**Hand-over after customer visit: variable vacuum capacitor with mount**

The customer builds high-frequency transmitters and antenna matching units. They need a variable vacuum capacitor, complete on its own mount, that an operator or a small motor turns to tune the tank circuit. Volume is 500 a year.

**Electrical**
- Tunes from 10 pF or less up to at least 900 pF.
- 2.5 kV peak in service; each unit is tested at 4.5 kV peak.
- 12 A rms continuous.
- The shaft and the mount's fixing face are at chassis earth. The other terminal is live and needs a flexible lead at least 40 mm long.

**Tuning**
- 15 to 25 turns from end to end, at no more than 0.2 N m.
- The setting stays when the knob is released.
- A positive stop at each end, which survives 2.5 N m from a heavy hand.
- The shaft turns but doesn't travel, because the coupling is fixed.
- 20,000 full sweeps.

**Fits to**
- A half-inch (12.7 mm) coupling that grips 15 mm of shaft.
- A chassis with four 5 mm square holes, 88 mm apart along the shaft and 64 mm across, evenly on both sides of the shaft's line.
- A panel hole that puts the shaft's centre line 114 mm above the chassis.

**Room and mass**
- 250 mm along the shaft, 95 mm wide and 175 mm high from the chassis, not counting the lead.
- 1.6 kg at most. The chassis is already heavily loaded.

**Surroundings**
- Cabinet air from -40 to +80 °C.
- There is no pump in the cabinet, so the vacuum must last with no attention. The customer accepts regreasing the drive, but won't open the vacuum body.

Processes and suppliers are open.

---

## What the numbers ask for

I allow 20 kV/mm between clean copper faces in vacuum. The 4.5 kV test then needs a gap of 0.225 mm at the worst place. With no pump, every moving joint must lie outside the vacuum. The fixed coupling means that the shaft turns while the electrodes slide.

Three loads shape the design:
- **Air.** It pushes on the moving wall all the time.
- **The stops.** They take 2.5 N m.
- **Cooling glass.** Copper shrinks about 17 ppm/K and borosilicate 3.3. From 560 °C, a 58 mm seal ends 13.7e-6 × 540 × 58 = 0.43 mm out of step.

## Getting 900 pF into 250 mm

| Choice | Option | At the brief's limits | Result |
|---|---|---|---|
| Electrodes | One pair of cylinders, 55 mm across | 5.1 pF/mm, so 176 mm of overlap | Too long |
| | Five cups a side | 42 pF/mm: 21 mm overlap, 30 mm stroke, bellows 31 mm longer | About 249 mm, and taller cups add about 6 |
| | **Ten cups a side** | 78 pF/mm, 12 mm overlap | 218 mm overall |
| Motion into vacuum | Sliding rubber seal | Gas seeps through, with no pump | Out |
| | **Metal bellows** | No sliding seal | Chosen |
| Seal | Iron-nickel-cobalt sleeve, matched glass | About 29 times copper's resistivity, in the RF path | Hot seal |
| | **Thin copper rim in glass** | The rim yields | Chosen |
| Shaft | Rises with the electrode | 21 mm of travel at the coupling | Out |
| | **Turning screw, sliding nut** | Shaft stays put | Chosen |

The cups are 0.3 mm thick with 0.3 mm gaps, 56 mm across the largest. The 19 gaps have a mean radius of 22.15 mm, so 12 mm of overlap gives 8.85e-12 × 2π × 0.02215 × 19 × 0.012 / 0.0003 = 936 pF. Edges add some; I estimate 995 pF. A 21 mm stroke then parts the rims by 9 mm, for an estimated 7 pF.

## Keeping the cups apart

The moving nest rides on a 20 mm stem in a guide with a 46.5 mm sliding bore. Stem and bore are finished to leave 0.011 to 0.029 mm of play. At full mesh the rims lie 75.75 mm beyond the bore's middle, so they can move 0.029 × 75.75 / 46.5 = 0.047 mm. That leaves 0.253 mm, and only 0.028 mm for errors in the nests themselves.

So I make the envelope in two halves. While the middle seam is soft, the ends are centred on the glass lathe and set to 1000 pF by a meter. A one-piece ceramic wall wouldn't allow that.

## Air as the return spring

The bellows is 43 × 29 mm with 20 folds of 0.12 mm phosphor bronze. It has air inside and works from 56 to 77 mm, against 70 mm free. On its 36 mm mean diameter, air pushes with π/4 × 36² × 0.101 = 103 N. The folds' own stiffness, about 1.6 N/mm, makes that about 92 N at full mesh and 125 N drawn out.

The load always acts toward full mesh. It takes up backlash and holds the housing on the cap without screws. An M8 × 1 thread gives 21 turns. At a friction of 0.15 it needs 125 × 0.00367 × tan 12.3° = 0.10 N m, plus drag. Its 2.5° lead angle keeps the setting.

## Stops that don't lift the housing

At low friction (0.06), 2.5 N m on the stop makes an axial force of about 2.5 / 0.00067 = 3.7 kN. A stop between nut and guide would push the housing off the cap, where only 92 N holds it. So both stops are on the lead screw: a collar at one end, a washer and M4 screw at the other. The force closes within screw and nut. The M4 screw sees 3700 / 8.78 = 420 MPa, so it is class 10.9 with thread lock.

A 4 mm key passes the torque from stem to guide and cap, so the bellows twists only by the key's small play. Its keyway also lets the bellows breathe.

## Earth in front, live behind

The drive end sits in a brass collar on an aluminium plate, which earths the shaft. The fixed end sits in a second collar on a 6 mm laminate plate, with its screw heads sunk below the face. Outside, about 46 mm of glass lies between the two caps; inside, their rims are 39.5 mm apart. The collars are slit, and their ears close face to face, which limits the squeeze on the caps.

## Pieces and processes at 500 a year

| Pieces | Material | Process and what it asks |
|---|---|---|
| 20 cups | Oxygen-free copper | Drawn; round corners, a tool for each size |
| Caps, cone | Oxygen-free copper | Spun; stock on the caps' fitting faces, then turned |
| Beads, envelope halves | Borosilicate 3.3 | Glass lathe; even walls, round shoulders |
| Bellows | Phosphor bronze | Hydroformed; a cuff at each end |
| Mounting shell, seat | Oxygen-free copper | Turned |
| Guide, nut | Bronze CuSn12 | Turned; guide broached and honed |
| Stem | Bronze CuAl10 | Turned, key seat milled, outside finished to fit |
| Lead screw, shaft end | Stainless 303 | Turned, cross drilled |
| Housing | Aluminium 6061-T6 | Turned, notched, painted |
| Flanges | Brass CC754S | Investment cast with ears, bored, slit, silvered |
| Front plate, base | Aluminium 5052 | Laser cut; base bent |
| Rear plate | G10 laminate | Routed |

Bought: thrust bearing 8 × 19 × 7, key, spring pin, screws, nuts, washers, guard tape, and a 2.5 mm² braid with lug.

## Order of assembly

1. Furnace braze both nests. Braze the bellows to seat and guide in the open, and leak test.
2. Seal each glass half to its empty cap and anneal.
3. Insert the electrodes through the wide mouths and braze them from outside the caps. Fit stem and key.
4. Centre, set and fuse the middle seam.
5. Bake at 350 °C with a service pin holding the stem, pump, melt the tip shut and silver the caps.
6. Fit screw, nut and stops, then housing, bearing and shaft end. Draw the pin.
7. Fit flanges, plates and base. Tighten the collars last, so that the glass isn't strained.

## Check against the brief

| Target | Verdict |
|---|---|
| At least 900 pF | Met: 936 pF from overlap alone at the nominal gap; setting each unit to 1000 pF takes up gap tolerance |
| 10 pF or less | To be tested; 7 pF estimated |
| 2.5 kV service, 4.5 kV test | To be tested; 0.253 mm left after guide play |
| 12 A rms | Braid rated 15 A; heating to be tested |
| Earthed shaft and mount, live far end | Met: metal all the way from shaft through thread, stem, cap and collar to the base; laminate holds the far end |
| Lead 40 mm | Met: 45 mm |
| 15 to 25 turns | Met: 21 |
| 0.2 N m | To be tested; about 0.15 estimated with drag |
| Setting stays | To be tested under vibration |
| Stops at 2.5 N m | To be tested, with the collars' grip |
| Shaft doesn't travel | Met: it turns against a thrust bearing while the nut slides |
| 20,000 sweeps | To be tested; folds estimated at 350 MPa |
| Vacuum lasts unattended | To be tested; its joints are all fused or brazed |
| Coupling | Met for size: 12.68 mm shaft, 18 mm exposed; side push above about 25 N stays open |
| Chassis holes, 114 mm height | Met: 5 mm square at 88 × 64 mm, centred across the shaft's line; 112 + 2 = 114 mm |
| 250 × 95 × 175 mm | Met: 218 × 85 × 156 |
| 1.6 kg | Not shown yet: 1.581 kg calculated leaves 19 g for sheet, casting and glass tolerances; add these up and weigh a first unit |
| -40 to +80 °C | To be tested at full current |

Full plates, with the laminate 10 mm thick, would bring the unit to 1.77 kg, 0.17 kg too much. So the laminate is 6 mm thick with a 44 mm window behind the cap, and both plates have a 48 × 61 mm window above the base. The laminate saves 146 g, the front plate 39 g, and the shorter base and screws 4 g, which leaves 1770 - 146 - 39 - 4 = 1581 g.

Each plate keeps two legs 12 mm wide. If the front plate's legs alone took a 50 N push along the shaft, they would bend by 50 × 48³ / (12 × 70,000 × 250) = 0.03 mm. The whole mount must still prove stiff enough before release.

Other limits and open points:
- The thin braid is rated 15 A; what the body itself can carry must be worked out from its RF heating.
- Guide play uses most of the gap's margin. Before release, the nests' own errors must be shown to stay within the 0.028 mm left; if they don't, the guide needs a closer fit or the cups a wider gap.
- With only 92 N on a 21 mm contact radius, a side push of about 25 N at the shaft's tip can tilt the housing, and a hand on a knob can exceed that. Either the housing must be fastened to the cap or front plate, or the buyer must confirm a flexible coupling; I have no answer on that yet.
- A failed vacuum body is replaced, not repaired.

design.py (build123d, millimetres) builds the pieces and their assembly, and ends with product, the parts list, where each made piece names the folder of its shop programs. Its other words: bodies: what moves as one, the first standing still; joins: how the copies of a body hold; joints: a tree, each at 0 in the pose drawn; stops: copies that meet at the end of a range; couples: gears, screws, belts and cables; springs: their two ends; order: each copy with the way it comes from, and how far; show: about six seconds of the product at work; in_place: wound, tied or threaded where it sits; yearly: how many are made in a year; spec: the ratings, loads, sizes and flows of such a product; harnesses: wires and cables with their ends, holds and runs, cut to length; fills: oil, gas, sand, potting or vacuum in a vessel, not drawn; tolerances: datums, sizes and fits that matter, by piece. Part 1 of 2:

FILE: design.py
from itertools import pairwise
from math import cos, radians, sin, tan
from string import ascii_uppercase

from build123d import *


# Mount. X runs along the capacitor from the front plate's outer face.
WIDTH = 85
AXIS_Z = WIDTH / 2
PLATE_END, PLATE_CORNER = 41.5, 15
FRONT_T, REAR_T, REAR_X = 5, 6, 132
WINDOW_D, REAR_WINDOW_D = 63, 44
LEG_WINDOW, LEG_WINDOW_Y, LEG_WINDOW_R = (48, 61), 69, 6  # saves mass, and leaves each plate two legs 12 wide
BASE_Y, BASE_T, BASE_BEND, BASE_LIP = 112, 2, 2, 14
BASE_L = REAR_X + REAR_T
JOINT_Y, JOINT_PITCH = 105, 60
JOINT_HOLES = [(JOINT_Y, -JOINT_PITCH / 2), (JOINT_Y, JOINT_PITCH / 2)]
SQUARE = 5
SQUARE_PITCH, SQUARE_SHIFT = (88, 64), 3
SINK_D, SINK_L = 8, 3  # keeps the live screw heads under the rear plate's face
M3, M4, M5, M3_CLEAR, M4_CLEAR, M5_CLEAR = 3, 4, 5, 3.2, 4.5, 5.5
PITCH = {M3: 0.5, M4: 0.7, M5: 0.8}
HEADS = {M3: (5.5, 2.7, 0.8, 2.3), M4: (7, 2.6, 1.2, 0.5)}  # DIN 86 round and ISO 1207 cheese head: diameter, height, slot, rounding
SOCKET_HEADS = {M4: (7.6, 2.2, 2.5, 1.8), M5: (8.5, 5, 4, 0.5)}  # ISO 7380 button and ISO 4762 cap head: diameter, height, key, rounding
NUT_AF, NUT_H = 7, 3.2  # ISO 4032 M4
WASHER_BORE, WASHER_D, WASHER_T = 4.3, 9, 0.8  # ISO 7089 M4
LOCK_BORE, LOCK_D, LOCK_T, LOCK_SPLIT = 4.1, 7, 1.2, 0.25  # DIN 7980 M4

# Caps. Each profile is the inside as spun, as (radius, height) from the closed end.
CAP_T = 1.5  # soft after sealing, so thick enough to keep the cups true through a knock
CAP_SKIM, COLLAR_PLAY = 0.3, 0.08  # turned off every spun face that fits or seals; the play has room for the silver
DRIVE_CAP_X, DRIVE_CAP_D, DRIVE_RIM_D, DRIVE_CAP_L = 3, 51, 58, 45.5
FIXED_CAP_X, FIXED_CAP_D, FIXED_RIM_D, FIXED_CAP_L = 129, 67.5, 71, 41
STUB_D, STUB_L, SHOULDER_AT = 47, 17.5, 19.5
DRIVE_SEAT, FIXED_SEAT = (DRIVE_CAP_D - COLLAR_PLAY, 30), (STUB_D - COLLAR_PLAY, 15)  # diameter, height
DRIVE_CAP_R, STUB_R = (d / 2 + CAP_SKIM - CAP_T for d in (DRIVE_CAP_D, STUB_D))
STUB_BORE, STUB_STEP = 2 * (STUB_R + CAP_SKIM), 1.5  # the mounting shell's seat and the height of its shoulder
BOSS_HOLE = 34
DRIVE_FLARE, FIXED_FLARE = (31, 39.5), (25, 35)  # heights between which a cap widens to its rim
CAP_CORNER, SHOULDER_CORNER, FLARE_BLEND, RIM_BLEND = 3, 3, 12, 4
DRIVE_RIM_R, FIXED_RIM_R = (d / 2 - CAP_SKIM for d in (DRIVE_RIM_D, FIXED_RIM_D))
DRIVE_CAP = ([(0, 0), (DRIVE_CAP_R, 0), (DRIVE_CAP_R, DRIVE_FLARE[0]), (DRIVE_RIM_R, DRIVE_FLARE[1]), (DRIVE_RIM_R, DRIVE_CAP_L)],
             [CAP_CORNER, FLARE_BLEND, RIM_BLEND])
FIXED_CAP = ([(0, 0), (STUB_R, 0), (STUB_R, STUB_L), (FIXED_CAP_D / 2 - CAP_T, SHOULDER_AT),
              (FIXED_CAP_D / 2 - CAP_T, FIXED_FLARE[0]), (FIXED_RIM_R, FIXED_FLARE[1]), (FIXED_RIM_R, FIXED_CAP_L)],
             [CAP_CORNER, SHOULDER_CORNER, SHOULDER_CORNER, FLARE_BLEND, RIM_BLEND])
FEATHER, FEATHER_ANGLE, FEATHER_L = 0.05, 3, 10  # the rim is so thin that it yields to the cooling glass
DRIVE_RUNOUT, FIXED_RUNOUT = (DRIVE_SEAT[0] / 2, 29.5), (FIXED_CAP_D / 2 + FEATHER, 23)  # where the thinning ends outside
BAND_T, DRIVE_BAND_L, FIXED_BAND_L = 0.25, 12, 14

# Glass
BEAD_L, BEAD_LAP, BEAD_OUT, BEAD_IN, BEAD_ROUND = 5, 3.5, 2, 0.8, 1
GLASS_X = DRIVE_CAP_X + DRIVE_CAP_L + BEAD_L - BEAD_LAP
GLASS_L = FIXED_CAP_X - FIXED_CAP_L - BEAD_L + BEAD_LAP - GLASS_X
GLASS_D, GLASS_T = 78, 2
GLASS_KNEE, GLASS_ROUND = 7, 16  # the shoulder at the drive end
SEAM_D, SEAM_AT = 76.5, 21  # where the envelope's halves are fused
SEAM_OUTER, SEAM_INNER = (SEAM_D / 2, SEAM_AT), (SEAM_D / 2 - GLASS_T, SEAM_AT)
DRIVE_OUTER = [(DRIVE_RIM_D / 2 + BEAD_OUT + 0.5, 0), (GLASS_D / 2, GLASS_KNEE), SEAM_OUTER]
DRIVE_INNER = [(DRIVE_RIM_D / 2 - BEAD_IN, 0), (GLASS_D / 2 - GLASS_T, GLASS_KNEE + 1), SEAM_INNER]
FIXED_OUTER = [SEAM_OUTER, (FIXED_RIM_D / 2 + BEAD_OUT, GLASS_L)]
FIXED_INNER = [SEAM_INNER, (FIXED_RIM_D / 2 - BEAD_IN, GLASS_L)]
TIP_AT, TIP_ROOT = 13, 35.5
TIP_OUTER = [(4.5, 0), (4.5, 3), (2.5, 7), (1.2, 10.5), (0, 11)]
TIP_INNER = [(2.5, -1), (2.5, 3), (0, 7)]
FAR_SIDE = -50  # degrees from +Y about the axis, where tip, cone vent, key and service notch lie

# Electrodes: two nests of cups with 19 gaps, from 7 pF drawn apart to 995 pF at full mesh
CUP_D = 56
CUPS, CUP_T, GAP = 10, 0.3, 0.3
CUP_H, CUP_CORNER, CUP_HOLE, OVERLAP = 16.5, 1.2, 16, 12
MOVING_X = 74.5  # back of the moving nest
FIXED_X = 109.5  # back of the fixed nest, just clear of the cap's shoulder
STROKE = 21
INWARD = FIXED_X - 2 * CUP_H + OVERLAP - MOVING_X
OUTWARD = STROKE - INWARD
BRAZE_PLAY = 0.06
POST_D, POST_L = CUP_HOLE - BRAZE_PLAY, 4
SHELL_D, SHELL_L = STUB_BORE - BRAZE_PLAY, FIXED_CAP_X - STUB_STEP - FIXED_X
SHELL_BORE, SHELL_FLOOR, SHELL_VENT, SHELL_EDGE = 42, 2, 12, 0.3
WIRE_AT, WIRE_W, WIRE_ROOT = 11, 1.1, 43.7  # groove for the braze wire
BELLOWS_D, BELLOWS_L, FOLDS = 43, 63, 20
BELLOWS_BORE, BELLOWS_FREE, BELLOWS_PLY = 29, 70, 0.12  # deep folds, which bear 350 MPa at most
CUFF_L, CUFF_SEAT, CUFF_RIM_D, CUFF_RIM_T = 2, BELLOWS_BORE - BRAZE_PLAY, 42, 1  # each cuff laps a spigot, up to a rim
BELLOWS_X = DRIVE_CAP_X + CUFF_RIM_T
CONE_T, CONE_SMALL, CONE_LARGE, CONE_D, CONE_BLEND = 0.8, 39, 49, 55, 2
CONE_HOLE = 20
CONE_X = BELLOWS_X + BELLOWS_L + CUFF_RIM_T + CONE_T
CONE_H = MOVING_X - CONE_X
CONE = ([(0, 0), (CONE_SMALL / 2, 0), (CONE_LARGE / 2, CONE_H), (CONE_D / 2, CONE_H)], CONE_BLEND)
CONE_VENT = 3
CONE_VENT_PLANE = Plane(((CONE_SMALL + CONE_LARGE) / 4, 0, CONE_H / 2), z_dir=(CONE_H, 0, (CONE_SMALL - CONE_LARGE) / 2))

# Drive
EDGE, RUN_PLAY, KEY_PLAY = 0.5, 0.04, 0.03
GUIDE_PLAY, GUIDE_BAND = 0.02, 0.009  # stem and bore each lie up to a band over size, so that the cups' rims move by under 0.05
GUIDE_D = BELLOWS_BORE - 0.8  # the guide and the seat's hub keep the folds from bowing
SEAT_L, SEAT_POST_L, SEAT_CLEAR = 14, 10, 1
SEAT_X, SEAT_NECK_D = MOVING_X - SEAT_L, CONE_HOLE - BRAZE_PLAY
SEAT_RIM_AT = BELLOWS_X + BELLOWS_L - SEAT_X
SEAT_PILOT, SEAT_THREAD, SEAT_DRILL = 3, 19.5, 21  # depths from the hub's face
BOSS_D, BOSS_L = BOSS_HOLE - BRAZE_PLAY, 4.5
GUIDE_X = DRIVE_CAP_X - BOSS_L
GUIDE_L = SEAT_X - OUTWARD - SEAT_CLEAR - GUIDE_X
RELIEF_D, RELIEF_L = 20.4, 7.5  # keeps the sliding bore clear of the brazes
STEM_D, NUT_SCREWS, NUT_SCREW_AT, NUT_SCREW_L = 20, 3, 4.25, 5
BACKSTOP = 0.5  # with the drive off, the nut screws land on the guide so far past full mesh
STEM_X = GUIDE_X - INWARD - BACKSTOP - HEADS[M3][0] / 2 - NUT_SCREW_AT
STEM_L = SEAT_X + SEAT_PILOT - STEM_X
STEM_SOCKET, STEM_SOCKET_L, STEM_BORE, STEM_FLOOR, STEM_SCREW_L = 16, 10, 12, 20, 35
STEM_BORE_L = STEM_L - STEM_FLOOR
KEY, KEY_L, KEY_SUNK, KEY_AT = 4, 16, 2.5, 47  # DIN 6885 A
KEY_SEAT = KEY - 0.02  # P9, so that the key sits tight in the stem
KEY_PLACE = Pos(STEM_D / 2 - KEY_SUNK, 0, KEY_AT) * Rot(0, 90, 0)
KEYWAY_W, KEYWAY_TO = KEY + KEY_PLAY, 12.5  # the bellows breathes through the room over the key
PIN_HOLE = 3  # takes a service pin, which rests on the guide with the bellows at its free length
PIN_AT = GUIDE_X - PIN_HOLE / 2 - (BELLOWS_FREE - BELLOWS_L) - STEM_X
NOTCH_W, NOTCH_L = 4, 7.5  # lets that pin through the housing's skirt
NUT_D, NUT_HEAD, NUT_SPIGOT, NUT_THREAD, NUT_BORE = 20, 10, 9, 10, 9.8
HOUSING_X, HOUSING_L, HOUSING_D, HOUSING_CHAMFER = DRIVE_CAP_X - CAP_T, 59, 34, 2.5
SKIRT_D, SKIRT_L, SKIRT_BLEND = 46, 11, 2
SKIRT_CONE = (SKIRT_D - HOUSING_D) / 2
OIL_HOLE, OIL_AT, OIL_TURN = 4.5, 21, 8
OIL_PLACE = Rot(0, 0, OIL_TURN + FAR_SIDE) * Pos(0, HOUSING_D / 2, OIL_AT) * Rot(-90, 0, 0)
RECESS_D, RECESS_L = 19.2, 8
SKIRT_BORE, SKIRT_BORE_L, HOUSING_BORE, HOUSING_HEAD = BOSS_HOLE, 9.5, 28, 15
BEARING_BORE, BEARING_D, BEARING_H, BEARING_WASHER = 8, 19, 7, 2  # F8-19M
BEARING_X = HOUSING_X - HOUSING_L + RECESS_L
SHAFT_D, SHAFT_L, SHAFT_CHAMFER = 12.7, 19, 0.8  # takes a 1/2 inch coupling or knob
SHAFT_FIT = SHAFT_D - RUN_PLAY / 2
SHAFT_X = BEARING_X - BEARING_H
JOURNAL_D = BEARING_BORE - RUN_PLAY
SHAFT_BORE_L, TAIL_L, CROSS_AT = 15, 13, 5
CROSS_D, CROSS_L, CROSS_WALL, CROSS_SLOT = 3, 12, 0.6, 0.36  # ISO 8752 spring pin
LEAD_D, LEAD, LEAD_NECK_D, LEAD_NECK_L = 8, 1, 6.6, 2  # M8 x 1, self-locking
LEAD_L = STROKE + NUT_THREAD  # from the collar to the stop washer
STOP_SCREW_L, STOP_THREAD, STOP_DRILL = 10, 10.5, 13
COLLAR_D, END_PLAY = 13, 0.4
JOURNAL_L = HOUSING_HEAD - RECESS_L + BEARING_H + END_PLAY
LEAD_X = STEM_X - NUT_HEAD - OUTWARD
COLLAR_L = LEAD_X - SHAFT_X - JOURNAL_L

# Collar flanges, as (bore, outside, height, bolt circle). Cast in one
FRONT_FLANGE = (DRIVE_CAP_D, 84, 19.5, 72)
REAR_FLANGE = (STUB_D, 78, 17, 66)
FLANGE_T, FLANGE_BEVEL, FLANGE_WALL, FLANGE_FILLET = 3, 1.5, 1.5, 1.5
BOLTS, BOLT_START = 3, 30
SLIT = 0.4  # a little more than takes up the play, so that the ears shut as the collar grips
SLOT_W, SLOT_AT, SLOT_END = 1, 4.5, 5
EAR_W, EAR_H, EAR_T, EAR_HOLE_AT, EAR_FILLET = 11, 8, 2.3, 3.65, 0.4
EAR_Y = SLIT / 2 + EAR_T
SHORT_SCREW, FRONT_SCREW, SUNK_SCREW, REAR_SCREW = 12, 16, 12, 16
LUG_D, LUG_T = 6.6, 0.8  # narrow ring, size 2-4S
LUG_L, BARREL_D, BARREL_L = 12, 6.5, 6.5
BRAID_D, LUG_LEAN, BRAID_LEAN = 3.7, 12, 32
BRAID_L = 45


def along(x):
    """On the capacitor's axis at x, a piece's Z toward the fixed end and its Y up."""
    return Plane((x, 0, AXIS_Z), (0, 1, 0), (1, 0, 0)).location


def against(x):
    """The same, with Z toward the shaft."""
    return along(x) * Rot(0, 180, 0)


def turned(points):
    """A solid of revolution about Z from (radius, height) corners."""
    with BuildPart() as body:
        with BuildSketch(Plane.XZ):
            Polygon(*points, align=None)
        revolve()
    return body.part


def rounded(points, radii):
    with BuildLine() as line:
        FilletPolyline(*points, radius=radii)
    return line.wire()


def spun(profile, wall):
    """Sheet of one thickness that lies on the outside of a mandrel's profile."""
    mandrel = rounded(*profile)
    with BuildPart() as shell:
        with BuildSketch(Plane.XZ):
            make_face(mandrel.offset_2d(wall, side=Side.RIGHT).edges())
        revolve()
    return shell.part


def filled(points, radii):
    """All that lies between a rounded profile and the axis."""
    with BuildPart() as body:
        with BuildSketch(Plane.XZ):
            with BuildLine():
                FilletPolyline(*points, radius=radii)
                Polyline(points[-1], (0, points[-1][1]), (0, points[0][1]), points[0])
            make_face()
        revolve()
    return body.part


def tube(bore, outside, length):
    return turned([(bore / 2, 0), (outside / 2, 0), (outside / 2, length), (bore / 2, length)])


def drill_point(d):
    return d / 2 / tan(radians(59))


def feather(back):
    """Wall of a cap's thinned rim, so far back from its tip."""
    return FEATHER + back * tan(radians(FEATHER_ANGLE))


def rim_faces(profile, runout):
    """The bored and the turned face of a rim, from its tip. The thin wall runs on past the glass and down the flare."""
    foot, (spun_r, knee), (_, top) = profile[0][-3:]
    r, thin = spun_r + CAP_SKIM, top - FEATHER_L
    flare = r - (r - foot[0]) * (knee - thin) / (knee - foot[1])
    outside = [(inner + feather(top - z), z) for inner, z in ((r, top), (r, knee), (flare, thin))]
    return [(r, top), (r, knee), foot], [*outside, runout]


def cap(profile, runout):
    """The spun cup with its rim thinned from both sides."""
    inside, outside = rim_faces(profile, runout)
    (r, top), foot = inside[0], inside[-1][1]
    with BuildPart() as body:
        add(spun(profile, CAP_T))
        add(turned([*inside, (0, foot), (0, top)]), mode=Mode.SUBTRACT)
        add(turned([*outside, (r + CAP_T, runout[1]), (r + CAP_T, top)]), mode=Mode.SUBTRACT)
    return body.part


def skim(d, height):
    """What the lathe takes off a collar's seat."""
    return Pos(0, 0, -CAP_T) * tube(d, d + 2 * CAP_T, height + CAP_T)


def make_drive_cap():
    with BuildPart() as body:
        add(cap(DRIVE_CAP, DRIVE_RUNOUT))
        add(skim(*DRIVE_SEAT), mode=Mode.SUBTRACT)
        Hole(BOSS_HOLE / 2)
    return body.part


def make_fixed_cap():
    with BuildPart() as body:
        add(cap(FIXED_CAP, FIXED_RUNOUT))
        add(skim(*FIXED_SEAT), mode=Mode.SUBTRACT)
        with Locations((0, 0, FIXED_CAP_L)):
            Hole(STUB_BORE / 2, FIXED_CAP_L - STUB_STEP)
    return body.part


def make_band(profile, runout, length):
    """Vinyl tape that guards the thin rim, up to the bead."""
    _, outside = rim_faces(profile, runout)
    top = outside[0][1] - BEAD_LAP
    with BuildPart() as band:
        add(turned([*outside, *((r + BAND_T, z) for r, z in reversed(outside))]))
        with Locations((0, 0, top - length / 2)):
            Cylinder(GLASS_D / 2, length, mode=Mode.INTERSECT)
    return band.part


def bead_groove(rim_d):
    r = rim_d / 2
    return [(r, 0), (r + feather(BEAD_LAP), 0), (r + FEATHER, BEAD_LAP), (r, BEAD_LAP)]


def make_bead(rim_d):
    """Glass that wets both faces of a cap's rim."""
    with BuildPart() as bead:
        add(tube(rim_d - 2 * BEAD_IN, rim_d + 2 * BEAD_OUT, BEAD_L))
        fillet(bead.edges().filter_by(GeomType.CIRCLE).group_by(SortBy.RADIUS)[-1], BEAD_ROUND)
        add(turned(bead_groove(rim_d)), mode=Mode.SUBTRACT)
    return bead.part


def make_drive_envelope():
    tip = Plane((TIP_ROOT, 0, TIP_AT), z_dir=(1, 0, 0))  # what is left of the pump tube, which stays open until the body is baked and pumped
    with BuildPart() as glass:
        add(filled(DRIVE_OUTER, GLASS_ROUND))
        add(tip * turned(TIP_OUTER + [(0, 0)]))
        add(filled(DRIVE_INNER, GLASS_ROUND - GLASS_T), mode=Mode.SUBTRACT)
        add(tip * turned(TIP_INNER + [(0, TIP_INNER[0][1])]), mode=Mode.SUBTRACT)
    return glass.part


def make_fixed_envelope():
    return turned([*FIXED_OUTER, *reversed(FIXED_INNER)])


def cup_profile(ring):
    """Rings count inward: even ones move, odd ones are fixed. The floors stack, and the rims end level."""
    r = CUP_D / 2 - CUP_T - ring * (CUP_T + GAP)
    return [(0, 0), (r, 0), (r, CUP_H - cup_floor(ring // 2))], CUP_CORNER


def cup_floor(n):
    return (n + 1) * CUP_T


def cup(ring):
    with BuildPart() as body:
        add(spun(cup_profile(ring), CUP_T))
        Hole(CUP_HOLE / 2)
    return body.part


def make_moving_cup(n):
    return cup(2 * n)


def make_fixed_cup(n):
    return cup(2 * n + 1)


def make_mounting_shell():
    with BuildPart() as shell:
        add(turned([(SHELL_BORE / 2, -SHELL_L), (SHELL_D / 2, -SHELL_L), (SHELL_D / 2, 0), (POST_D / 2, 0), (POST_D / 2, POST_L - EDGE),
                    (POST_D / 2 - EDGE, POST_L), (0, POST_L), (0, -SHELL_FLOOR), (SHELL_BORE / 2, -SHELL_FLOOR)]))
        chamfer(shell.edges().filter_by(GeomType.CIRCLE).group_by(SortBy.RADIUS)[-1], SHELL_EDGE)
        with Locations((0, 0, -WIRE_AT)):
            add(tube(WIRE_ROOT, STUB_BORE, WIRE_W), mode=Mode.SUBTRACT)
        Hole(SHELL_VENT / 2)
    return shell.part


def make_carrier_cone():
    with BuildPart() as cone:
        add(spun(CONE, CONE_T))
        Hole(CONE_HOLE / 2)
        with Locations(CONE_VENT_PLANE):
            Cylinder(CONE_VENT / 2, 4 * CONE_T, mode=Mode.SUBTRACT)
    return cone.part


def make_bellows():
    return tube(BELLOWS_BORE, BELLOWS_D, BELLOWS_L)


def make_seat():
    """Closes the bellows, takes the stem and centres the moving nest."""
    hub, cuff, rim, top = GUIDE_D / 2, SEAT_RIM_AT - CUFF_L, SEAT_RIM_AT + CUFF_RIM_T, SEAT_L + SEAT_POST_L
    with BuildPart() as seat:
        add(turned([(0, 0), (hub - EDGE, 0), (hub, 2 * EDGE), (hub, cuff - EDGE), (CUFF_SEAT / 2, cuff), (CUFF_SEAT / 2, SEAT_RIM_AT),
                    (CUFF_RIM_D / 2, SEAT_RIM_AT), (CUFF_RIM_D / 2, rim), (SEAT_NECK_D / 2, rim), (SEAT_NECK_D / 2, SEAT_L),
                    (POST_D / 2, SEAT_L), (POST_D / 2, top - EDGE), (POST_D / 2 - EDGE, top), (0, top)]))
        with Locations(Rot(180, 0, 0)):
            CounterBoreHole(M5 / 2, STEM_D / 2, SEAT_PILOT, SEAT_THREAD)
        add(blind_hole(M5 - PITCH[M5], SEAT_DRILL), mode=Mode.SUBTRACT)
    return seat.part


def blind_hole(d, depth):
    return turned([(0, 0), (d / 2, 0), (d / 2, depth), (0, depth + drill_point(d))])


def make_guide():
    """Its rim lies inside the cap's floor; its boss comes through and centres the housing."""
    boss, r, rim = BOSS_D / 2, GUIDE_D / 2, BOSS_L + CUFF_RIM_T
    with BuildPart() as guide:
        add(turned([(0, 0), (boss - EDGE, 0), (boss, EDGE), (boss, BOSS_L), (CUFF_RIM_D / 2, BOSS_L), (CUFF_RIM_D / 2, rim), (CUFF_SEAT / 2, rim),
                    (CUFF_SEAT / 2, rim + CUFF_L), (r, rim + CUFF_L + EDGE), (r, GUIDE_L - 2 * EDGE), (r - EDGE, GUIDE_L), (0, GUIDE_L)]))
        with Locations(Rot(180, 0, 0)):
            CounterBoreHole(STEM_D / 2, RELIEF_D / 2, RELIEF_L)
        Box(KEYWAY_TO, KEYWAY_W, GUIDE_L, align=(Align.MIN, Align.CENTER, Align.MIN), mode=Mode.SUBTRACT)
    return guide.part


def nut_screw_places():
    """On the stem's surface, Z outward, from the stem's open end."""
    return [Rot(0, 0, (k + 0.5) * 360 / NUT_SCREWS) * Pos(STEM_D / 2, 0, NUT_SCREW_AT) * Rot(0, 90, 0) for k in range(NUT_SCREWS)]


def make_stem():
    with BuildPart() as stem:
        Cylinder((STEM_D - GUIDE_PLAY) / 2, STEM_L, align=(Align.CENTER, Align.CENTER, Align.MIN))
        chamfer(stem.edges().filter_by(GeomType.CIRCLE), EDGE)
        with Locations(Rot(180, 0, 0)):
            CounterBoreHole(M5_CLEAR / 2, STEM_BORE / 2, STEM_BORE_L)
            Hole(STEM_SOCKET / 2, STEM_SOCKET_L)
        with BuildSketch(Plane(KEY_PLACE)):
            SlotOverall(KEY_L, KEY_SEAT)
        extrude(amount=KEY, mode=Mode.SUBTRACT)
        with Locations(*nut_screw_places()):
            Hole(M3_CLEAR / 2, NUT_SCREW_L)
        with Locations(Plane.YZ.shift_origin((0, 0, PIN_AT))):
            Hole(PIN_HOLE / 2)
    return stem.part


def make_drive_nut():
    r, head = (STEM_SOCKET - RUN_PLAY) / 2, NUT_D / 2
    with BuildPart() as nut:
        add(turned([(0, -NUT_HEAD), (head - EDGE, -NUT_HEAD), (head, EDGE - NUT_HEAD), (head, 0), (r, 0), (r, NUT_SPIGOT - EDGE), (r - EDGE, NUT_SPIGOT), (0, NUT_SPIGOT)]))
        with Locations((0, 0, NUT_SPIGOT)):
            CounterBoreHole(LEAD_D / 2, NUT_BORE / 2, NUT_HEAD + NUT_SPIGOT - NUT_THREAD)
        with Locations(*nut_screw_places()):
            Hole(M3 / 2, STEM_D / 2)
    return nut.part


def make_lead_screw():
    """Z = 0 is the face of the thrust bearing; the thread points to +Z."""
    journal, root, foot = JOURNAL_D / 2, LEAD_NECK_D / 2, JOURNAL_L + COLLAR_L
    tip = foot + LEAD_L
    with BuildPart() as screw:
        add(turned([(0, -TAIL_L), (journal - EDGE, -TAIL_L), (journal, EDGE - TAIL_L), (journal, JOURNAL_L), (COLLAR_D / 2, JOURNAL_L),
                    (COLLAR_D / 2, foot), (root, foot), (root, foot + LEAD_NECK_L), (LEAD_D / 2, foot + LEAD_NECK_L),
                    (LEAD_D / 2, tip - LEAD_D / 2 + root), (root, tip), (0, tip)]))
        with Locations(Pos(0, 0, tip) * Rot(180, 0, 0)):
            add(blind_hole(M4 - PITCH[M4], STOP_DRILL), mode=Mode.SUBTRACT)
            Hole(M4 / 2, STOP_THREAD)
        with Locations(Plane.XZ.shift_origin((0, 0, -CROSS_AT))):
            Hole(CROSS_D / 2)
    return screw.part


def make_shaft_end():
    with BuildPart() as shaft:
        Cylinder(SHAFT_FIT / 2, SHAFT_L, align=(Align.CENTER, Align.CENTER, Align.MIN))
        chamfer(shaft.edges().sort_by(Axis.Z)[-1], SHAFT_CHAMFER)
        add(blind_hole(BEARING_BORE, SHAFT_BORE_L), mode=Mode.SUBTRACT)
        with Locations(Plane.XZ.shift_origin((0, 0, CROSS_AT))):
            Hole(CROSS_D / 2)
    return shaft.part


def make_housing():
    r, ceiling = HOUSING_D / 2, HOUSING_L - HOUSING_HEAD
    with BuildPart() as housing:
        add(turned([(SKIRT_BORE / 2, EDGE), (SKIRT_BORE / 2 + EDGE, 0), (SKIRT_D / 2, 0), (SKIRT_D / 2, SKIRT_L), (r, SKIRT_L + SKIRT_CONE), (r, HOUSING_L - HOUSING_CHAMFER),
                    (r - HOUSING_CHAMFER, HOUSING_L), (0, HOUSING_L), (0, ceiling), (HOUSING_BORE / 2, ceiling),
                    (HOUSING_BORE / 2, SKIRT_BORE_L + SKIRT_CONE), (SKIRT_BORE / 2, SKIRT_BORE_L)]))
        fillet(housing.edges().filter_by(GeomType.CIRCLE).sort_by_distance((r, 0, SKIRT_L + SKIRT_CONE))[0], SKIRT_BLEND)
        with Locations((0, 0, HOUSING_L)):
            CounterBoreHole(BEARING_BORE / 2, RECESS_D / 2, RECESS_L)
        with Locations(OIL_PLACE):
            Hole(OIL_HOLE / 2, r)
        with BuildSketch(Plane.YZ):
            SlotOverall(2 * NOTCH_L, NOTCH_W, rotation=90)
        extrude(amount=-SKIRT_D / 2, mode=Mode.SUBTRACT)
    return housing.part


def collar_r(flange):
    return flange[0] / 2 + FLANGE_WALL


def flange_blank(flange, stock=0):
    """Disc, collar and one solid ear, with stock in the bore and on the back."""
    bore, outside, height, _ = flange
    r, rim = collar_r(flange), outside / 2
    with BuildPart() as body:
        with BuildSketch(Plane.XZ) as section:
            Polygon((bore / 2 - stock, -stock), (rim, -stock), (rim, FLANGE_T - FLANGE_BEVEL), (rim - FLANGE_BEVEL, FLANGE_T),
                    (r, FLANGE_T), (r, height), (bore / 2 - stock, height), align=None)
            fillet(section.vertices().sort_by_distance((r, FLANGE_T))[0], FLANGE_FILLET)
        revolve()
        with BuildSketch(Plane.XY.offset(height)) as ear:
            Circle(r)
            Rectangle(2 * EAR_Y, r + EAR_H, align=(Align.CENTER, Align.MIN))
            fillet(ear.vertices().sort_by_distance((0, r))[:2], EAR_FILLET)
            Circle(bore / 2, mode=Mode.SUBTRACT)
        extrude(amount=-EAR_W)
    return body.part


def make_flange(flange):
    """The collar is cut free over half its round and slit, so that its screw draws it shut."""
    _, outside, height, _ = flange
    upward = (Align.CENTER, Align.MIN, Align.MIN)
    with BuildPart() as body:
        add(flange_blank(flange))
        with Locations(*bolt_places(flange), Plane.YZ * Pos(collar_r(flange) + EAR_HOLE_AT, height - EAR_W / 2)):
            Hole(M4_CLEAR / 2)
        with Locations((0, SLOT_END, SLOT_AT)):
            Box(outside, outside, SLOT_W, align=upward, mode=Mode.SUBTRACT)
            Box(SLIT, outside, height, align=upward, mode=Mode.SUBTRACT)
    return body.part


def plate_outline():
    """Clockwise from the middle of the free end."""
    half = [(-PLATE_END, WIDTH / 2 - PLATE_CORNER), (PLATE_CORNER - PLATE_END, WIDTH / 2), (BASE_Y - BASE_BEND, WIDTH / 2)]
    return [(-PLATE_END, 0), *half, *((x, -y) for x, y in reversed(half))]


def plate(thickness, flange, bolt_hole):
    with BuildPart() as body:
        with BuildSketch():
            Polygon(*reversed(plate_outline()[1:]), align=None)
            with Locations((LEG_WINDOW_Y, 0)):
                RectangleRounded(*LEG_WINDOW, LEG_WINDOW_R, mode=Mode.SUBTRACT)
        extrude(amount=thickness)
        with Locations(*JOINT_HOLES):
            Hole(M4_CLEAR / 2)
        with Locations(*bolt_places(flange)):
            Hole(bolt_hole / 2)
    return body.part


def bolt_places(flange):
    return [Rot(0, 0, BOLT_START + k * 360 / BOLTS) * Pos(flange[3] / 2, 0) for k in range(BOLTS)]


def make_front_plate():
    with BuildPart() as body:
        add(plate(FRONT_T, FRONT_FLANGE, M4))
        Hole(WINDOW_D / 2)
    return body.part


def make_rear_plate():
    with BuildPart() as body:
        add(plate(REAR_T, REAR_FLANGE, M4_CLEAR))
        Hole(REAR_WINDOW_D / 2)
        with Locations((0, 0, REAR_T)), Locations(*bolt_places(REAR_FLANGE)):
            Hole(SINK_D / 2, SINK_L)
    return body.part


def make_base():
    """A shallow channel; its inner face is Z = 0."""
    with BuildPart() as base:
        with BuildSketch(Plane.XZ):
            with Locations((0, BASE_LIP)):
                RectangleRounded(BASE_L + 2 * BASE_T, 2 * (BASE_LIP + BASE_T), BASE_BEND + BASE_T)
                RectangleRounded(BASE_L, 2 * BASE_LIP, BASE_BEND, mode=Mode.SUBTRACT)
        extrude(amount=WIDTH / 2, both=True)
        split(bisect_by=Plane.XY.offset(BASE_LIP), keep=Keep.BOTTOM)
        with Locations((SQUARE_SHIFT, 0)), GridLocations(*SQUARE_PITCH, 2, 2):
            Box(SQUARE, SQUARE, 2 * BASE_T, mode=Mode.SUBTRACT)
        with Locations(*[Plane.YZ * Pos(across, BASE_Y - y) for y, across in JOINT_HOLES]):
            Hole(M4_CLEAR / 2)
    return base.part


def make_screw(d, length):
    """Slotted."""
    head_d, head_h, slot, rounding = HEADS[d]
    with BuildPart() as screw:
        add(turned([(0, -length), (d / 2 - EDGE, -length), (d / 2, EDGE - length), (d / 2, 0), (head_d / 2, 0), (head_d / 2, head_h), (0, head_h)]))
        fillet(screw.edges().filter_by(GeomType.CIRCLE).sort_by(Axis.Z)[-1], rounding)
        with Locations((0, 0, head_h)):
            Box(slot, head_d, head_h, mode=Mode.SUBTRACT)
    return screw.part


def make_socket_screw(d, length):
    head_d, head_h, key, rounding = SOCKET_HEADS[d]
    with BuildPart() as screw:
        Cylinder(d / 2, length, align=(Align.CENTER, Align.CENTER, Align.MAX))
        Cylinder(head_d / 2, head_h, align=(Align.CENTER, Align.CENTER, Align.MIN))
        fillet(screw.edges().sort_by(Axis.Z)[-1], rounding)
        with BuildSketch(Plane.XY.offset(head_h)):
            RegularPolygon(key / 2, 6, major_radius=False)
        extrude(amount=-head_h / 2, mode=Mode.SUBTRACT)
    return screw.part


def make_key():
    with BuildPart() as key:
        with BuildSketch():
            SlotOverall(KEY_L, KEY)
        extrude(amount=KEY)
    return key.part


def make_cross_pin():
    with BuildPart() as pin:
        Cylinder(CROSS_D / 2, CROSS_L, align=(Align.CENTER, Align.CENTER, Align.MAX))
        chamfer(pin.edges().filter_by(GeomType.CIRCLE), CROSS_WALL, CROSS_WALL / 2)
        Hole(CROSS_D / 2 - CROSS_WALL)
        Box(CROSS_SLOT, CROSS_D, CROSS_L, align=(Align.CENTER, Align.MAX, Align.MAX), mode=Mode.SUBTRACT)
    return pin.part


def make_nut():
    r = NUT_AF / 2
    with BuildPart() as nut:
        with BuildSketch():
            RegularPolygon(r, 6, major_radius=False)
        extrude(amount=NUT_H)
        add(turned([(M4 / 2, 0), (r, 0), (r + NUT_H / 2 / tan(radians(30)), NUT_H / 2), (r, NUT_H), (M4 / 2, NUT_H)]), mode=Mode.INTERSECT)
    return nut.part


def make_washer():
    return tube(WASHER_BORE, WASHER_D, WASHER_T)


def make_spring_washer():
    with BuildPart() as washer:
        add(tube(LOCK_BORE, LOCK_D, LOCK_T))
        with Locations(Pos(LOCK_D / 2, 0, LOCK_T / 2) * Rot(30, 0, 0)):
            Box(LOCK_D, LOCK_SPLIT, 2 * LOCK_T, mode=Mode.SUBTRACT)
    return washer.part


def make_bearing_seat():
    return tube(BEARING_BORE + 0.2, BEARING_D, BEARING_WASHER)


def make_bearing_race():
    with BuildPart() as race:
        with Locations((0, 0, BEARING_WASHER)):
            add(tube(BEARING_BORE + 2, BEARING_D - 2, BEARING_H - 2 * BEARING_WASHER))
        with Locations((0, 0, BEARING_H - BEARING_WASHER)):
            add(tube(BEARING_BORE, BEARING_D - 0.2, BEARING_WASHER))
    return race.part


def make_lug():
    """An M4 ring terminal; the braid leaves along +Y."""
    with BuildPart() as lug:
        with BuildSketch():
            Circle(LUG_D / 2)
            Rectangle(BRAID_D + 1, LUG_L - BARREL_L, align=(Align.CENTER, Align.MIN))
            Circle(WASHER_BORE / 2, mode=Mode.SUBTRACT)
        extrude(amount=LUG_T)
        with Locations(Plane((0, LUG_L, LUG_T / 2), z_dir=(0, 1, 0))):
            Cylinder(BARREL_D / 2, BARREL_L, align=(Align.CENTER, Align.CENTER, Align.MAX))
            Hole(BRAID_D / 2, BARREL_L - LUG_T)
    return lug.part


def clamp_place(x, flange):
    """Between a collar's ears, Z toward the screw's head."""
    return Pos(x, 0, AXIS_Z + collar_r(flange) + EAR_HOLE_AT) * Rot(90, 0, 0)

HOUSING_PLACE = against(HOUSING_X) * Rot(0, 0, -FAR_SIDE)
FRONT_CLAMP = clamp_place(FRONT_T + FRONT_FLANGE[2] - EAR_W / 2, FRONT_FLANGE)
REAR_CLAMP = clamp_place(REAR_X - REAR_FLANGE[2] + EAR_W / 2, REAR_FLANGE)
LUG_PLACE = REAR_CLAMP * Pos(0, 0, EAR_Y) * Rot(0, 0, -LUG_LEAN)

if __name__ == "__main__":
    nut, washer, spring_washer, nut_screw = make_nut(), make_washer(), make_spring_washer(), make_screw(M3, NUT_SCREW_L)
    short_screw, front_screw, sunk_screw, rear_screw = (make_screw(M4, length) for length in (SHORT_SCREW, FRONT_SCREW, SUNK_SCREW, REAR_SCREW))
    far = Rot(0, 0, FAR_SIDE)
    # Through bolts: the place of the head, and all that lies between it and the spring washer
    front_bolts = [(along(-BASE_T) * Pos(*at) * Rot(0, 180, 0), BASE_T + FRONT_T + WASHER_T) for at in JOINT_HOLES]
    rear_bolts = [(along(BASE_L + BASE_T) * Pos(*at), BASE_T + REAR_T + WASHER_T) for at in JOINT_HOLES]
    sunk_bolts = [(along(BASE_L - SINK_L) * at, REAR_T - SINK_L + FLANGE_T) for at in bolt_places(REAR_FLANGE)]
    clamp_bolts = [(clamp * Pos(0, 0, EAR_Y + lug), 2 * EAR_Y + lug) for clamp, lug in ((FRONT_CLAMP, 0), (REAR_CLAMP, LUG_T))]
    bolts = front_bolts + rear_bolts + sunk_bolts + clamp_bolts
    flange_screws = [along(FRONT_T + FLANGE_T) * at for at in bolt_places(FRONT_FLANGE)]
    assembly = Compound(children=[
        Pos(BASE_L / 2, BASE_Y, AXIS_Z) * Rot(90, 0, 0) * make_base(),  # Base-1
        along(0) * make_front_plate(),  # Front plate-1
        along(REAR_X) * make_rear_plate(),  # Rear plate-1
        along(FRONT_T) * make_flange(FRONT_FLANGE),  # Front flange-1
        against(REAR_X) * make_flange(REAR_FLANGE),  # Rear flange-1
        along(DRIVE_CAP_X) * make_drive_cap(),  # Drive cap-1
        against(FIXED_CAP_X) * make_fixed_cap(),  # Fixed cap-1
        along(GLASS_X - BEAD_L) * make_bead(DRIVE_RIM_D),  # Drive bead-1
        against(GLASS_X + GLASS_L + BEAD_L) * make_bead(FIXED_RIM_D),  # Fixed bead-1
        along(GLASS_X) * far * make_drive_envelope(),  # Drive envelope-1
        along(GLASS_X) * make_fixed_envelope(),  # Fixed envelope-1
        along(DRIVE_CAP_X) * make_band(DRIVE_CAP, DRIVE_RUNOUT, DRIVE_BAND_L),  # Drive band-1
        against(FIXED_CAP_X) * make_band(FIXED_CAP, FIXED_RUNOUT, FIXED_BAND_L),  # Fixed band-1
        against(FIXED_X) * make_mounting_shell(),  # Mounting shell-1
        against(FIXED_X - cup_floor(0)) * make_fixed_cup(0),  # Fixed cup A-1
        against(FIXED_X - cup_floor(1)) * make_fixed_cup(1),  # Fixed cup B-1
        against(FIXED_X - cup_floor(2)) * make_fixed_cup(2),  # Fixed cup C-1
        against(FIXED_X - cup_floor(3)) * make_fixed_cup(3),  # Fixed cup D-1
        against(FIXED_X - cup_floor(4)) * make_fixed_cup(4),  # Fixed cup E-1
        against(FIXED_X - cup_floor(5)) * make_fixed_cup(5),  # Fixed cup F-1
        against(FIXED_X - cup_floor(6)) * make_fixed_cup(6),  # Fixed cup G-1
        against(FIXED_X - cup_floor(7)) * make_fixed_cup(7),  # Fixed cup H-1
        against(FIXED_X - cup_floor(8)) * make_fixed_cup(8),  # Fixed cup I-1
        against(FIXED_X - cup_floor(9)) * make_fixed_cup(9),  # Fixed cup J-1
        along(MOVING_X + cup_floor(0)) * make_moving_cup(0),  # Moving cup A-1
        along(MOVING_X + cup_floor(1)) * make_moving_cup(1),  # Moving cup B-1
        along(MOVING_X + cup_floor(2)) * make_moving_cup(2),  # Moving cup C-1
        along(MOVING_X + cup_floor(3)) * make_moving_cup(3),  # Moving cup D-1
        along(MOVING_X + cup_floor(4)) * make_moving_cup(4),  # Moving cup E-1
        along(MOVING_X + cup_floor(5)) * make_moving_cup(5),  # Moving cup F-1
        along(MOVING_X + cup_floor(6)) * make_moving_cup(6),  # Moving cup G-1
        along(MOVING_X + cup_floor(7)) * make_moving_cup(7),  # Moving cup H-1
        along(MOVING_X + cup_floor(8)) * make_moving_cup(8),  # Moving cup I-1
        along(MOVING_X + cup_floor(9)) * make_moving_cup(9),  # Moving cup J-1
        along(CONE_X) * far * make_carrier_cone(),  # Carrier cone-1
        along(SEAT_X) * make_seat(),  # Seat-1
        along(BELLOWS_X) * make_bellows(),  # Bellows-1
        along(GUIDE_X) * far * make_guide(),  # Guide-1
        along(STEM_X) * far * make_stem(),  # Stem-1
        along(STEM_X) * far * KEY_PLACE * make_key(),  # Key-1
        against(STEM_X + STEM_BORE_L) * make_socket_screw(M5, STEM_SCREW_L),  # Stem screw-1
        along(STEM_X) * far * make_drive_nut(),  # Drive nut-1
        *[along(STEM_X) * far * at * nut_screw for at in nut_screw_places()],  # Nut screw
        along(SHAFT_X) * far * make_lead_screw(),  # Lead screw-1
        along(LEAD_X + LEAD_L + WASHER_T) * make_socket_screw(M4, STOP_SCREW_L),  # Stop screw-1
        HOUSING_PLACE * make_housing(),  # Housing-1
        against(BEARING_X) * make_bearing_seat(),  # Bearing seat-1
        against(BEARING_X) * make_bearing_race(),  # Bearing race-1
        along(SHAFT_X) * far * Rot(0, 180, 0) * make_shaft_end(),  # Shaft end-1
        along(SHAFT_X - CROSS_AT) * far * Rot(90, 0, 0) * Pos(0, 0, CROSS_L / 2) * make_cross_pin(),  # Cross pin-1
        *[at * front_screw for at, grip in front_bolts],  # Front screw
        *[at * rear_screw for at, grip in rear_bolts],  # Rear screw
        *[at * sunk_screw for at, grip in sunk_bolts],  # Sunk screw
        *[at * Pos(0, 0, LOCK_T) * short_screw for at in flange_screws],  # Flange screw
        *[at * short_screw for at, grip in clamp_bolts],  # Flange screw
        *[at * Pos(0, 0, -grip) * washer for at, grip in front_bolts + rear_bolts],  # Washer
        along(LEAD_X + LEAD_L) * washer,  # Washer-5
        *[at * Pos(0, 0, -grip - LOCK_T) * spring_washer for at, grip in bolts],  # Spring washer
        *[at * spring_washer for at in flange_screws],  # Spring washer
        *[at * Pos(0, 0, -grip - LOCK_T - NUT_H) * nut for at, grip in bolts],  # Nut
        LUG_PLACE * make_lug(),  # Lug-1
    ])


def made(name, material, finish, **more):
    return {name: {"folder": name.lower().replace(" ", "_"), "material": material, "finish": finish, **more}}


def thread(male, d, pitch, start, end):
    return [{"male": male, "d": d, "pitch": pitch, "from": [0, 0, start], "to": [0, 0, end]}]


def cheese_head(length):
    return {"bought": f"slotted cheese head screw ISO 1207 M4x{length}", "material": "steel", "finish": "zinc steel", "threads": thread(True, M4, PITCH[M4], 0, -length)}


def slide_fit(seat, sliding_face):
    return {"datums": [seat, sliding_face], "features": [{"at": sliding_face, "size": [0, GUIDE_BAND]}]}


def put(copies, way, travel):
    return {"put": [copies] if isinstance(copies, str) else copies, "from": way, "travel": travel}


def several(name, *numbers):
    return [f"{name}-{n}" for n in numbers]


FRONT, REAR, NEAR, BACK = [-1, 0, 0], [1, 0, 0], [0, -1, 0], [0, 1, 0]
FAR_PLACE = along(0) * Rot(0, 0, FAR_SIDE)
FIXED_CUPS = [f"Fixed cup {letter}-1" for letter in ascii_uppercase[:CUPS]]
MOVING_CUPS = [f"Moving cup {letter}-1" for letter in ascii_uppercase[:CUPS]]
THROUGH_BOLTS = several("Front screw", 1, 2) + several("Rear screw", 1, 2) + several("Sunk screw", 1, 2, 3) + several("Flange screw", 4, 5)
COPPER, GLASS = "copper OFHC", "borosilicate glass 3.3"
BRAID_START = (LUG_PLACE * Pos(0, LUG_L, LUG_T / 2)).position
BRAID_WAY = Vector(sin(radians(BRAID_LEAN)), 0, cos(radians(BRAID_LEAN)))

product = {
    "name": "Variable vacuum capacitor, 7-1000 pF, 5 kV, with mount",
    "yearly": 500,
    "pieces": {
        **made("Base", "aluminium 5052-H32", "aluminium"),
        **made("Front plate", "aluminium 5052-H32", "aluminium"),
        **made("Rear plate", "G10 laminate", "#a8702a plastic"),
        **made("Front flange", "brass CC754S", "silver"),
        **made("Rear flange", "brass CC754S", "silver"),
        **made("Drive cap", COPPER, "silver", inside="copper"),
        **made("Fixed cap", COPPER, "silver", inside="copper"),
        **made("Drive bead", GLASS, "#e0601c"),
        **made("Fixed bead", GLASS, "#c8381e"),
        **made("Drive envelope", GLASS, "clear"),
        **made("Fixed envelope", GLASS, "clear"),
        **made("Mounting shell", COPPER, "copper"),
        **{name: entry for copy in FIXED_CUPS + MOVING_CUPS for name, entry in made(copy[:-2], COPPER, "copper").items()},
        **made("Carrier cone", COPPER, "copper"),
        **made("Seat", COPPER, "copper", threads=thread(False, M5, PITCH[M5], SEAT_PILOT, SEAT_THREAD)),
        **made("Bellows", "phosphor bronze", "#b9764c"),
        **made("Guide", "bronze CuSn12", "bronze"),
        **made("Stem", "bronze CuAl10", "bronze"),  # free of lead, harder than the guide, and grows less in the bake
        **made("Drive nut", "bronze CuSn12", "bronze", threads=thread(False, LEAD_D, LEAD, -NUT_HEAD, NUT_THREAD - NUT_HEAD)),
        **made("Lead screw", "stainless steel 303", "stainless steel", threads=thread(True, LEAD_D, LEAD, JOURNAL_L + COLLAR_L + LEAD_NECK_L, JOURNAL_L + COLLAR_L + LEAD_L)),
        **made("Shaft end", "stainless steel 303", "polished stainless steel"),
        **made("Housing", "aluminium 6061-T6", "#2b82b8 paint"),
        "Drive band": {"bought": "vinyl insulating tape, 105 C, 13 wide", "material": "PVC", "finish": "#3579bd plastic", "grams": 0.8},
        "Fixed band": {"bought": "vinyl insulating tape, 105 C, 15 wide", "material": "PVC", "finish": "#3579bd plastic", "grams": 1.1},
        "Bearing seat": {"bought": "thrust ball bearing F8-19M, 8 x 19 x 7", "material": "bearing steel 100Cr6", "finish": "ground steel", "grams": 3},
        "Bearing race": {"bought": "thrust ball bearing F8-19M, 8 x 19 x 7", "material": "bearing steel 100Cr6", "finish": "ground steel", "grams": 5},
        "Key": {"bought": f"parallel key DIN6885 A {KEY} x {KEY} x {KEY_L}, steel C45", "material": "steel C45", "finish": "bright steel", "grams": 1.9},
        "Cross pin": {"bought": f"slotted spring pin ISO 8752 {CROSS_D} x {CROSS_L}, heavy duty, 6.32 kN", "material": "spring steel", "finish": "oiled spring steel", "grams": 0.4},
        "Stem screw": {"bought": f"ISO4762 M5x{STEM_SCREW_L} A2", "material": "stainless steel 304", "finish": "stainless steel"},
        "Nut screw": {"bought": f"slotted round head screw DIN 86 M3x{NUT_SCREW_L}", "material": "brass", "finish": "brass", "threads": thread(True, M3, PITCH[M3], 0, -NUT_SCREW_L)},
        "Stop screw": {"bought": f"ISO7380 M4x{STOP_SCREW_L} 10.9"},
        "Flange screw": cheese_head(SHORT_SCREW),
        "Front screw": cheese_head(FRONT_SCREW),
        "Sunk screw": cheese_head(SUNK_SCREW),
        "Rear screw": cheese_head(REAR_SCREW),
        "Washer": {"bought": "ISO7089 M4"},
        "Spring washer": {"bought": "spring lock washer M4, DIN 7980, square section, 4.1 x 7 x 1.2", "material": "zinc steel", "finish": "zinc steel", "grams": 0.2},
        "Nut": {"bought": "ISO4032 M4"},
        "Lug": {"bought": "narrow ring terminal 2-4S, M4, soldered to 2.5 mm2 braid", "material": "copper, tinned", "finish": "#8e2f26", "grams": 1},
    },
    "bodies": {
        "frame": ["Base-1"],
        "shaft": ["Lead screw-1", "Stop screw-1", "Washer-5", "Shaft end-1", "Cross pin-1", "Bearing race-1"],
        "plunger": ["Stem-1", "Key-1", "Stem screw-1", "Seat-1", "Carrier cone-1", "Drive nut-1", *several("Nut screw", 1, 2, 3), *MOVING_CUPS],
    },
    "joins": [
        # The nests: silver-copper braze in the furnace, with the rims of the cups in a grooved jig
        *[[*pair, "braze"] for pair in pairwise(["Mounting shell-1", *FIXED_CUPS])],
        *[[*pair, "braze"] for pair in pairwise(["Carrier cone-1", "Seat-1", *MOVING_CUPS])],
        ["Carrier cone-1", "Moving cup A-1", "braze"],
        # Local brazes: induction under forming gas, with rings of lower-melting silver-copper-indium; chills keep folds, bore, nests and glass cool.
        ["Bellows-1", "Guide-1", "solder"],
        ["Guide-1", "Drive cap-1", "solder"],
        ["Mounting shell-1", "Fixed cap-1", "solder"],
        # Feather-edge seals: no weld, but molten glass that wets the oxidised copper
        ["Drive bead-1", "Drive cap-1", "weld"],
        ["Fixed bead-1", "Fixed cap-1", "weld"],
        # Glass to glass, fused on the glass lathe
        ["Drive envelope-1", "Drive bead-1", "weld"],
        ["Fixed envelope-1", "Fixed bead-1", "weld"],
        ["Drive envelope-1", "Fixed envelope-1", "weld"],
        ["Key-1", "Stem-1", "press"],
        ["Cross pin-1", "Shaft end-1", "press"],
        ["Cross pin-1", "Lead screw-1", "press"],
        ["Lug-1", "Rear flange-1", "solder"],  # sweated to its ear, so that the current doesn't hang on the screw
        # The collars are tightened last, to 1.2 N m; the shut ears bear that face to face.
        ["Front flange-1", "Drive cap-1", "clamp"],
        ["Rear flange-1", "Fixed cap-1", "clamp"],
        ["Drive band-1", "Drive cap-1", "glue"],
        ["Fixed band-1", "Fixed cap-1", "glue"],
        ["Stop screw-1", "Lead screw-1", "glue"],  # high-strength anaerobic thread lock with activator, since the stop's friction works to undo it
        # Locking varnish on the threads, put on after the bake
        ["Stem screw-1", "Seat-1", "glue"],
        *[[screw, "Drive nut-1", "glue"] for screw in several("Nut screw", 1, 2, 3)],
        *[[screw, "Front plate-1", "glue"] for screw in several("Flange screw", 1, 2, 3)],
        *[[f"Nut-{n}", screw, "glue"] for n, screw in enumerate(THROUGH_BOLTS, 1)],
    ],
    # Air in the bellows pushes the cups toward full mesh and keeps housing, bearing and thread loaded, so a setting stays.
    # Both stops are on the lead screw, so that this load never leaves the housing; the key takes their torque past the bellows.
    # Thread, journal, bearing, key and stem run in molybdenum disulphide grease. Clockwise lowers the capacitance.
    "joints": [
        {"name": "tune", "type": "hinge", "on": "frame", "moves": "shaft", "at": [SHAFT_X, 0, AXIS_Z], "axis": REAR, "range": [-360 * INWARD / LEAD, 360 * OUTWARD / LEAD]},
        {"name": "mesh", "type": "slide", "on": "frame", "moves": "plunger", "at": [GUIDE_X, 0, AXIS_Z], "axis": REAR, "range": [-OUTWARD, INWARD]},
    ],
    "couples": [{"follows": "mesh", "drive": "tune", "ratio": -LEAD / 360, "between": ["Drive nut-1", "Lead screw-1"]}],
    "stops": [
        {"joint": "mesh", "at": -OUTWARD, "between": ["Drive nut-1", "Lead screw-1"]},
        {"joint": "mesh", "at": INWARD, "between": ["Drive nut-1", "Washer-5"]},
    ],
    "springs": [{"copy": "Bellows-1", "from": ["frame", [BELLOWS_X, 0, AXIS_Z]], "to": ["plunger", [BELLOWS_X + BELLOWS_L, 0, AXIS_Z]]}],
    "fills": [{"in": "Drive envelope-1", "of": "vacuum", "litres": 0.25}],
    "order": [
        {"group": "fixed nest", "steps": [{"put": ["Mounting shell-1"]}, *[put(copy, FRONT, 25) for copy in FIXED_CUPS]]},
        {"group": "moving nest", "steps": [{"put": ["Seat-1"]}, *[put(copy, REAR, 25) for copy in ["Carrier cone-1", *MOVING_CUPS]]]},
        # Both cuffs are brazed in the open, and leak tested.
        {"group": "moving set", "steps": [{"put": ["@moving nest"]}, put("Bellows-1", FRONT, 15), put("Guide-1", FRONT, 60)]},
        # Each half is sealed to its empty cap, then annealed in the oven at 560 C and bright dipped.
        {"group": "drive half", "steps": [{"put": ["Drive cap-1"]}, put("Drive bead-1", REAR, 10), put("Drive envelope-1", REAR, 10)]},
        {"group": "fixed half", "steps": [{"put": ["Fixed cap-1"]}, put("Fixed bead-1", FRONT, 10), put("Fixed envelope-1", FRONT, 10)]},
        # The electrodes enter by the wide mouths, and are brazed from outside the caps.
        {"group": "fixed end", "steps": [{"put": ["@fixed half"]}, put("@fixed nest", FRONT, 65)]},
        {"put": ["@drive half"]},
        put("@moving set", REAR, 80),
        {"group": "keyed stem", "steps": [{"put": ["Stem-1"]}, put("Key-1", Plane(FAR_PLACE).x_dir, 10)]},
        put("@keyed stem", FRONT, 70),
        put("Stem screw-1", FRONT, 100),
        # While the middle seam is soft, the ends are centred and set to 1000 pF at full mesh by a meter; a ring burner then anneals that seam.
        put("@fixed end", REAR, 30),
        # With the service pin in, the body is baked in a vacuum oven, which leaves the folds unloaded and the slide bright.
        # It is then sealed at its tip and silvered, and the stem screw is drawn up again; none of this has a step of its own
        {"group": "screw and nut", "steps": [{"put": ["Lead screw-1"]}, *[put(copy, REAR, 30) for copy in ["Drive nut-1", "Washer-5", "Stop screw-1"]]]},
        put("@screw and nut", FRONT, 25),
        *[put(f"Nut screw-{k + 1}", Plane(FAR_PLACE * at).z_dir, 10) for k, at in enumerate(nut_screw_places())],
        *[put(copy, FRONT, 75) for copy in ["Housing-1", ["Bearing seat-1", "Bearing race-1"], "Shaft end-1"]],
        put("Cross pin-1", Plane(FAR_PLACE).y_dir, 15),  # the screw now takes the load, and the service pin is drawn out through the notch
        {"put": ["Drive band-1", "Fixed band-1"], "in_place": "wound"},
        {"group": "front support", "steps": [
            {"put": ["Front plate-1"]},
            *[put(copies, REAR, 25) for copies in ["Front flange-1", several("Spring washer", 10, 11, 12), several("Flange screw", 1, 2, 3)]]]},
        put("@front support", FRONT, 105),
        {"group": "terminal", "steps": [{"put": ["Rear flange-1"]}, put("Lug-1", NEAR, 15)]},
        {"group": "rear support", "steps": [
            {"put": ["Rear plate-1"]},
            put(several("Sunk screw", 1, 2, 3), REAR, 25),
            *[put(copies, FRONT, 25) for copies in ["@terminal", several("Spring washer", 5, 6, 7), several("Nut", 5, 6, 7)]]]},
        put("@rear support", REAR, 25),
        put("Base-1", BACK, 20),
        put(several("Front screw", 1, 2), FRONT, 20),
        *[put(several(name, 1, 2), REAR, 12) for name in ("Washer", "Spring washer", "Nut")],
        put(several("Rear screw", 1, 2), REAR, 25),
        *[put(several(name, 3, 4), FRONT, 12) for name in ("Washer", "Spring washer", "Nut")],
        put(several("Flange screw", 4, 5), NEAR, 15),
        *[put(several(name, 8, 9), BACK, 10) for name in ("Spring washer", "Nut")],
    ],
    "harnesses": [{
        "name": "Lead",
        "ends": {"lug": {"on": "Rear flange-1", "drawn": "Lug-1", "by": "ring M4", "at": BRAID_START, "out": Plane(LUG_PLACE).y_dir},
                 "tank": {"by": "open", "at": BRAID_START + BRAID_WAY * BRAID_L, "out": -BRAID_WAY}},
        "runs": [["lug", BRAID_L + 0.5, "tank"]],
        "wires": [["RF", "lug.1", "tank.1", "2.5 mm2 bare braid grey", 15]],  # this lead limits the current; the body alone takes more
    }],
